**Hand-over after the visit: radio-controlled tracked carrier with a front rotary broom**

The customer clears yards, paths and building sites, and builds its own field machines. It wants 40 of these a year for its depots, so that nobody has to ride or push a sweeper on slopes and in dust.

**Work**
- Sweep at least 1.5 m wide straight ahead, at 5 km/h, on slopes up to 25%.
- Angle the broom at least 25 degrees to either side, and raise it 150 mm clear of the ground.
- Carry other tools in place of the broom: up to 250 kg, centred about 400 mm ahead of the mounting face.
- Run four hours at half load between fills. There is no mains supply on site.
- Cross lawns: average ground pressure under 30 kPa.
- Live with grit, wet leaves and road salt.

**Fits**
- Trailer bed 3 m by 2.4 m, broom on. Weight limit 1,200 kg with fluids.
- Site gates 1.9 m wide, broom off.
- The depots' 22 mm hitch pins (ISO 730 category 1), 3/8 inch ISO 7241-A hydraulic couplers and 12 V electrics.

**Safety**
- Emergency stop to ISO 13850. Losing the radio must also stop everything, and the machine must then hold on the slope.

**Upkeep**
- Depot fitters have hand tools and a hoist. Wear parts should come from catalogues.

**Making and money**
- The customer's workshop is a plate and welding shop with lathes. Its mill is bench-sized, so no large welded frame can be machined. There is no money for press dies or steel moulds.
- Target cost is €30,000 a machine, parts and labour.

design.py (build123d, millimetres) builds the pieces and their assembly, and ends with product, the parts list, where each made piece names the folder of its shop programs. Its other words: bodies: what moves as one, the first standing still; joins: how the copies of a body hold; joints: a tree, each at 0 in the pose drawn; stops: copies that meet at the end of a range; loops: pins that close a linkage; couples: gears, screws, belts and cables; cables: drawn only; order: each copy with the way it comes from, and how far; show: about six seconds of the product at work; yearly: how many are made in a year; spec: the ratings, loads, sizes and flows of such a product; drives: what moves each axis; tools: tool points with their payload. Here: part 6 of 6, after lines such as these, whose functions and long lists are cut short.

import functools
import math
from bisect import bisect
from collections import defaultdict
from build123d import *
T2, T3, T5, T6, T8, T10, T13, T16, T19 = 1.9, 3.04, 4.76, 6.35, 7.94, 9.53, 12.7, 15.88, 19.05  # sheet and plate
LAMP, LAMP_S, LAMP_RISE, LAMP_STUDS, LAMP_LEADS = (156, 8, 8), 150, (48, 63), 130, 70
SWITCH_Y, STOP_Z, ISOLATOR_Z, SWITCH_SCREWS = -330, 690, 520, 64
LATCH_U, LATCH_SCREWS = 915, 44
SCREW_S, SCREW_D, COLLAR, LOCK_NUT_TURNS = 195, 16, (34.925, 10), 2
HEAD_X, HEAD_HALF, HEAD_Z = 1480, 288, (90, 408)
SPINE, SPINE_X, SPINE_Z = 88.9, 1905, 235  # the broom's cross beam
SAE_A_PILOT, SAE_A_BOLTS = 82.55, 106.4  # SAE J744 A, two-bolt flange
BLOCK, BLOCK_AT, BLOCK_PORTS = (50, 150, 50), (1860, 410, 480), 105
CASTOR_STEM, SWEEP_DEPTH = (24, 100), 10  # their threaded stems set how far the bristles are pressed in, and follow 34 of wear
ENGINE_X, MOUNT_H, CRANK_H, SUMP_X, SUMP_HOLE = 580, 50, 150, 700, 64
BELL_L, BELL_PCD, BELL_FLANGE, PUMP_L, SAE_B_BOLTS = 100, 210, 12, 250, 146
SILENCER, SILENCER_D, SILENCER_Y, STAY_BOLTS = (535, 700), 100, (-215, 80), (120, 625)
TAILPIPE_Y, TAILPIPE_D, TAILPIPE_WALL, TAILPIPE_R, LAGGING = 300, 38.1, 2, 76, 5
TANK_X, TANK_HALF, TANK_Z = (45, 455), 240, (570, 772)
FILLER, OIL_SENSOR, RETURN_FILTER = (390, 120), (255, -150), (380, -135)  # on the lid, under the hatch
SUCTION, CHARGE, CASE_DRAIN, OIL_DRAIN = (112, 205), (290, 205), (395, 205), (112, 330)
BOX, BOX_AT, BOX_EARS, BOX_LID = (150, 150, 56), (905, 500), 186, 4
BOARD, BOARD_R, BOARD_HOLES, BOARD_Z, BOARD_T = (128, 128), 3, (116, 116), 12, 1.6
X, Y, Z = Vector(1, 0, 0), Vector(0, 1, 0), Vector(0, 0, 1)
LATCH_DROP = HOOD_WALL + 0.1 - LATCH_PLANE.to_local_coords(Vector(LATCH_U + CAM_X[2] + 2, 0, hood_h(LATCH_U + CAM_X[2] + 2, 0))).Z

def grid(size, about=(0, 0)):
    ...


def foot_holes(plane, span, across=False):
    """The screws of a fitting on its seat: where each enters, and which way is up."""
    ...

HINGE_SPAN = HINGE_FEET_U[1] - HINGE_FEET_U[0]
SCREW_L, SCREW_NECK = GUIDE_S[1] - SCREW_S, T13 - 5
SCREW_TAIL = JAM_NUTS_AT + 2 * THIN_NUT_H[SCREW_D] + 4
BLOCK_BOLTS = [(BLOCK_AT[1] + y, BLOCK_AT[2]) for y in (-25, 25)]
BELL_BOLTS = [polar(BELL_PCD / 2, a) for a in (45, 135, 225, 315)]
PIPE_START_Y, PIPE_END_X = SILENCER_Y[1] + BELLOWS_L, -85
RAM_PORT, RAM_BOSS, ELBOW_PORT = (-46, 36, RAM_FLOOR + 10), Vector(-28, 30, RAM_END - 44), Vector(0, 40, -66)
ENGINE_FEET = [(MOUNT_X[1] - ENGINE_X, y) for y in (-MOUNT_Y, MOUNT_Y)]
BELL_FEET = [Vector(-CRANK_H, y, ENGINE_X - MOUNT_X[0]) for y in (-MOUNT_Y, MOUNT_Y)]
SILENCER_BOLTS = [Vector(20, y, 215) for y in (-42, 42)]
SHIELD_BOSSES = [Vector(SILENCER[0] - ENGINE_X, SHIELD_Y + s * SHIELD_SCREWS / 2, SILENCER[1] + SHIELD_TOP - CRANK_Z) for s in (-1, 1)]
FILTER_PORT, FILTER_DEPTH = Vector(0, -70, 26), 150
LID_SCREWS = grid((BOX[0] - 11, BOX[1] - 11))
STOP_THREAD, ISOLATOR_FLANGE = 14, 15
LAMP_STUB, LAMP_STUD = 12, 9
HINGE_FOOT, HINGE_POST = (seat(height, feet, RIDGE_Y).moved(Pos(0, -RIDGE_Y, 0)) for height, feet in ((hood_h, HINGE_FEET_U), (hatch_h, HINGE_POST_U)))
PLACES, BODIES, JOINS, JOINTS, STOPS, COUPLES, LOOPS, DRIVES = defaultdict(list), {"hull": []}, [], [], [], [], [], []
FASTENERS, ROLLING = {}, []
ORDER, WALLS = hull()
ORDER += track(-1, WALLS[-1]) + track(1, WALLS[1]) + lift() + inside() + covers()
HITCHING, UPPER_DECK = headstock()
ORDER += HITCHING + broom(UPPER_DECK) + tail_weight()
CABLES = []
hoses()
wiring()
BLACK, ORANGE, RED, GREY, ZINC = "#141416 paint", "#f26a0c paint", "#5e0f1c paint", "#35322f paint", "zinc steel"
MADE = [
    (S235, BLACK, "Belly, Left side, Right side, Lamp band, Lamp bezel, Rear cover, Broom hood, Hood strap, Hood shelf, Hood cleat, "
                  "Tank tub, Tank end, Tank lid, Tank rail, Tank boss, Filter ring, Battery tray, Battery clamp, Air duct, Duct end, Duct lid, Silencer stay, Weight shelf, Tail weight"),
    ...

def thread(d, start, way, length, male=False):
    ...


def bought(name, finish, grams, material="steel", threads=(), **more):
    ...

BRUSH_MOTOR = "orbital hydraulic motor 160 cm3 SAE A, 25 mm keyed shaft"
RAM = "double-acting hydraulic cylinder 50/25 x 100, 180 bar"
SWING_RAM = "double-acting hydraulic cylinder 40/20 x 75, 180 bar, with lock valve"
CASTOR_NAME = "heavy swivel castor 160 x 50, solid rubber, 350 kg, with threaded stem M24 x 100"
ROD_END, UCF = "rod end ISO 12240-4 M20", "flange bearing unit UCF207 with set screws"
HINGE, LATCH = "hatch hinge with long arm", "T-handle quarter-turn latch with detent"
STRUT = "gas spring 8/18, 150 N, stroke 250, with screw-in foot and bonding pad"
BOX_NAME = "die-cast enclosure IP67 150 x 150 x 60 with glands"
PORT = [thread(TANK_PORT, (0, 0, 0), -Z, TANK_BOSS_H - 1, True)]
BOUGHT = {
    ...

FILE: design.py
    "Ram barrel": bought(RAM, "#1d1d1b paint", 3200, threads=[thread(18, RAM_BOSS, -Y, 12)]),
    "Ram rod": bought(RAM, "chrome", 1500),
    "Ram elbow": bought("adjustable elbow M18 x 1.5 with hose end", ZINC, 190, threads=[thread(18, (0, 0, 0), -Y, 10, True)]),
    "Swing barrel": bought(SWING_RAM, "#1d1d1b paint", 2100),
    "Swing rod": bought(SWING_RAM, "chrome", 1400),
    "Castor stem": bought(CASTOR_NAME, ZINC, 850, threads=[thread(CASTOR_STEM[0], (0, 0, 8), Z, CASTOR_STEM[1] - 8, True)]),
    "Castor fork": bought(CASTOR_NAME, ZINC, 900),
    "Castor wheel": bought(CASTOR_NAME, "black rubber", 1700, "aluminium"),
    "Bristle ring": bought("zigzag polypropylene brush wafer 450 x 153", "#1f6cb8 plastic", 700, "PP"),
    "Brush bearing": bought(UCF, "#1c3f78 paint", 1100, "cast iron"),
    "Brush bearing insert": bought(UCF, "steel", 350),
    "Brush motor": bought(BRUSH_MOTOR, BLACK, 6300, "cast iron"),
    "Brush motor shaft": bought(BRUSH_MOTOR, "steel", 600),
    "Relief block": bought("cross-port relief and anti-cavitation valve G1/2, 140 bar, with check valve on the return port", ZINC, 2900,
                           threads=[thread(8, (BLOCK[0] / 2, y - BLOCK_AT[1], 0), -X, 18) for y, _ in BLOCK_BOLTS]),
    "Spare plug": bought("quick coupler plug ISO 7241-A 3/8, bulkhead M22 x 1.5", ZINC, 260, threads=[thread(22, (0, 0, 0), -Z, T16, True)]),
    "Spare coupler": bought("quick coupler socket ISO 7241-A 3/8, bulkhead M22 x 1.5", ZINC, 330, threads=[thread(22, (0, 0, 0), -Z, T16, True)]),
    "Hose coupler": bought("quick coupler ISO 7241-A 3/8 with plug and elbow, bulkhead M22 x 1.5", ZINC, 580, threads=[thread(22, (0, 0, 0), -Z, T16, True)]),
    "Plunger sleeve": bought("weld-on spring plunger, pin 12, stroke 10, with T-handle", "#1a1a1c paint", 95),
    "Plunger pin": bought("weld-on spring plunger, pin 12, stroke 10, with T-handle", ZINC, 130),
    "Wrapped plug": bought("quick coupler half ISO 7241-A 3/8 in a dust sleeve", "#e6d9a8 plastic", 220),
    "Engine": bought("air-cooled V-twin diesel engine 17 kW with hot-air cowl, governed at 3000 rpm, fuel lift pump, 12 V starter with relay, 30 A alternator", "#77797c paint", 66000, "aluminium",
                     [thread(10, (0, y, z), X, 24) for y, z in BELL_BOLTS] + [thread(8, at, -Z, 20) for at in SILENCER_BOLTS]
                     + [thread(10, (x, y, -CRANK_H), Z, 20) for x, y in ENGINE_FEET]),
    "Engine mount": bought("rubber-metal bobbin mount 50 x 50 M10", "black rubber", 170, threads=[thread(10, (0, 0, 0), Z, 14), thread(10, (0, 0, MOUNT_H), Z, 18, True)]),
    "Bell housing": bought("bell housing SAE B with foot and flexible coupling", "aluminium", 6400, "aluminium",
                           [thread(12, (0, s * SAE_B_BOLTS / 2, BELL_L), -Z, 22) for s in (-1, 1)] + [thread(10, at, X, 20) for at in BELL_FEET]),
    "Duct seal": bought("self-adhesive silicone sponge strip 14 x 15, 200 C", "black rubber", 60, "foam"),
    "Travel pump": bought("tandem variable piston pump 2 x 12 cm3 SAE B with charge pump and 200 bar reliefs, 12 V proportional control", "#24466e paint", 22000, "cast iron",
                          [thread(10, (s * SAE_A_BOLTS / 2, 0, PUMP_L), -Z, 22) for s in (-1, 1)]),
    "Gear pump": bought("gear pump 11 cm3 SAE A, 180 bar, with 25 mm inlet elbow", "aluminium", 3400, "aluminium"),
    "Silencer": bought("exhaust silencer for the engine, stainless", "stainless steel", 3500, "stainless steel 304", [thread(6, at, -Z, 12) for at in SHIELD_BOSSES]),
    "Exhaust bellows": bought("stainless exhaust bellows 38 x 80 with band clamp", "stainless steel", 220, "stainless steel 304"),
    "Exhaust wrap": bought("glass-fibre exhaust wrap tape 50 x 1.6, three layers", "#c9c2b0 fabric", 260, "fabric"),
    "Oil cooler": bought("oil cooler 5 kW with fan 12 V 80 W and thermal switch", "#1a1a1c paint", 7000, "aluminium"),
    "Valve block": bought("valve manifold 40 L/min 12 V: lift with flow control, float and load holding, brush, spare, brake release, relief 180 bar", "#2f6fa8 paint", 14000),
    "Fuel tank": bought("diesel tank 14 L with filler stub, pick-up and return", "#e8e6df plastic", 2200, "HDPE"),
    "Filler hose": bought("fuel filler hose for 44 mm stubs, 75 long", "black rubber", 70, "rubber NBR"),
    "Hose clip": bought("worm-drive hose clip DIN 3017 40-60 x 12", "stainless steel", 28, "stainless steel 304"),
    "Filler neck": bought("angled fuel filler neck 44 mm with flange and vented cap", ZINC, 450),
    "Drain plug": bought("bulkhead hose end M18 x 1.5 with drain plug", ZINC, 110, threads=[thread(18, (0, 0, 0), -Z, T6 + 2, True)]),
    "Return filter": bought("tank-top return filter 60 L/min, 25 um, with bypass and flange seal", "aluminium", 1100, "aluminium"),
    "Filler cap": bought("filler breather M33 x 2", "black plastic", 60, "PA6", PORT),
    "Oil sensor": bought("oil level and temperature sensor M33 x 2", "brass", 160, "brass", PORT),
    "Suction tee": bought("suction ball valve DN25 with strainer and drain branch, M33 x 2", ZINC, 1100, threads=PORT),
    "Charge elbow": bought("adjustable suction elbow DN16 with strainer, M33 x 2", ZINC, 360, threads=PORT),
    "Drain elbow": bought("adjustable elbow M33 x 2", ZINC, 320, threads=PORT),
    "Battery": bought("lead-acid starter battery 12 V 40 Ah 330 A, JIS B19", "black plastic", 10500, "PP"),
    "Control box": bought(BOX_NAME, "light grey paint", 730, "aluminium",
                          [thread(4, (*p, BOX[2]), -Z, 12) for p in LID_SCREWS] + [thread(3, (*p, BOARD_Z), -Z, 8) for p in grid(BOARD_HOLES)]),
    "Control lid": bought("lid with gasket for the enclosure 150 x 150", "light grey paint", 240, "aluminium"),
    "Receiver": bought("radio remote control receiver 12 V, CAN, two stop contacts", "yellow plastic", 450, "PA6"),
    "Stop button": bought("emergency stop operator 40 mm for a 22 mm hole, IP67", "red plastic", 60, "PA6", [thread(22, (0, 0, STOP_THREAD), -Z, STOP_THREAD + T2, True)]),
    "Stop contacts": bought("contact block with ring nut, two positively opening break contacts 12 V 3 A", "black plastic", 60, "PA6", [thread(22, (0, 0, 0), Z, STOP_THREAD + 2)]),
    "Isolator": bought("battery isolator switch 12 V 250 A with fused outlets 20 A and 10 A, and a 40 A fused terminal on the battery side", "red plastic", 300, "PA6",
                       [thread(6, (s * SWITCH_SCREWS / 2, 0, 0), Z, ISOLATOR_FLANGE) for s in (-1, 1)]),
    "Cable clip": bought("weld-on cable clip 6 mm", BLACK, 10),
    "Light strip": bought("LED light strip 12 V 3 W with two M4 studs, IP67", "#fff3b8 plastic", 20, "PC", [thread(4, (s * LAMP_STUDS / 2, 0, 0), -Z, LAMP_STUD, True) for s in (-1, 1)]),
    "Hatch seal": bought("self-adhesive hollow EPDM sponge D-seal 14 x 11", "black rubber", 110, "foam"),
    "Strut foot": bought(STRUT, ZINC, 40, threads=[thread(8, (0, 0, 0), -Z, 11, True)]),
    "Strut rod": bought(STRUT, "chrome", 140),
    "Strut tube": bought(STRUT, "#1a1a1c paint", 200),
    "Strut pad": bought(STRUT, ZINC, 90),
    "Hinge base": bought(HINGE, "#1a1a1c paint", 130, threads=[thread(6, at, way, 9) for at, way in foot_holes(HINGE_FOOT, HINGE_SPAN)]),
    "Hinge arm": bought(HINGE, "#1a1a1c paint", 380, threads=[thread(6, at, way, 9) for at, way in foot_holes(HINGE_POST, HINGE_SPAN)]),
    "Latch body": bought(LATCH, "#1a1a1c paint", 90, "zinc", [thread(6, (0, s * LATCH_SCREWS / 2, 0), Z, 9) for s in (-1, 1)]),
    "Latch handle": bought(LATCH, "chrome", 110, "zinc", [thread(6, (0, 0, -LATCH_DROP - T3 + 0.2), Z, 12.8)]),
}
PIECES = {name: {"folder": name.lower().replace(" ", "_"), "material": material, "finish": finish} for material, finish, names in MADE for name in names.split(", ")}
PIECES["Tension screw"]["threads"] = [thread(SCREW_D, (0, 0, -SCREW_L), Z, SCREW_L - COLLAR[1], True), thread(SCREW_D, (0, 0, SCREW_TAIL), -Z, SCREW_TAIL - SCREW_NECK, True)]
PIECES["Tension nut"]["threads"] = [thread(SCREW_D, (0, 0, 0), Z, T19)]

product = {
    "name": "Remote-controlled tracked carrier with front broom",
    "yearly": 40,
    "pieces": {**PIECES, **BOUGHT, **FASTENERS},
    "bodies": BODIES,
    "joins": JOINS,
    "joints": JOINTS,
    "stops": STOPS,
    "loops": LOOPS,
    "couples": COUPLES,
    "drives": DRIVES,
    "tools": [{"on": "Head plate-1", "at": [HEAD_X + 405, 0, SPINE_Z], "payload_kg": 250}],
    "cables": CABLES,
    "order": ORDER,
    "show": [
        {"move": {"lift": 60}, "seconds": 1.2},
        {"move": {"angle": 28, "right track": 360, "left track": 360}, "seconds": 1.4},
        {"move": {"lift": -11}, "seconds": 1.2},
        {"move": {"brush": 1440, "right track": 720, "left track": 720}, "seconds": 2.5, "steady": True},
    ],
    "spec": {"grams": 1120000, "volts": 12, "flows": [
        {"of": "oil", "bar": 0, "in": [*RETURN_FILTER, TANK_Z[1] - FILTER_DEPTH], "out": [*SUCTION, TANK_Z[0] + 6], "bore": 25},
        {"of": "exhaust gas", "bar": 0.05, "in": [SILENCER[0], PIPE_START_Y + 10, SILENCER[1]], "out": [PIPE_END_X + 5, TAILPIPE_Y, SILENCER[1]], "bore": 30}]},
}
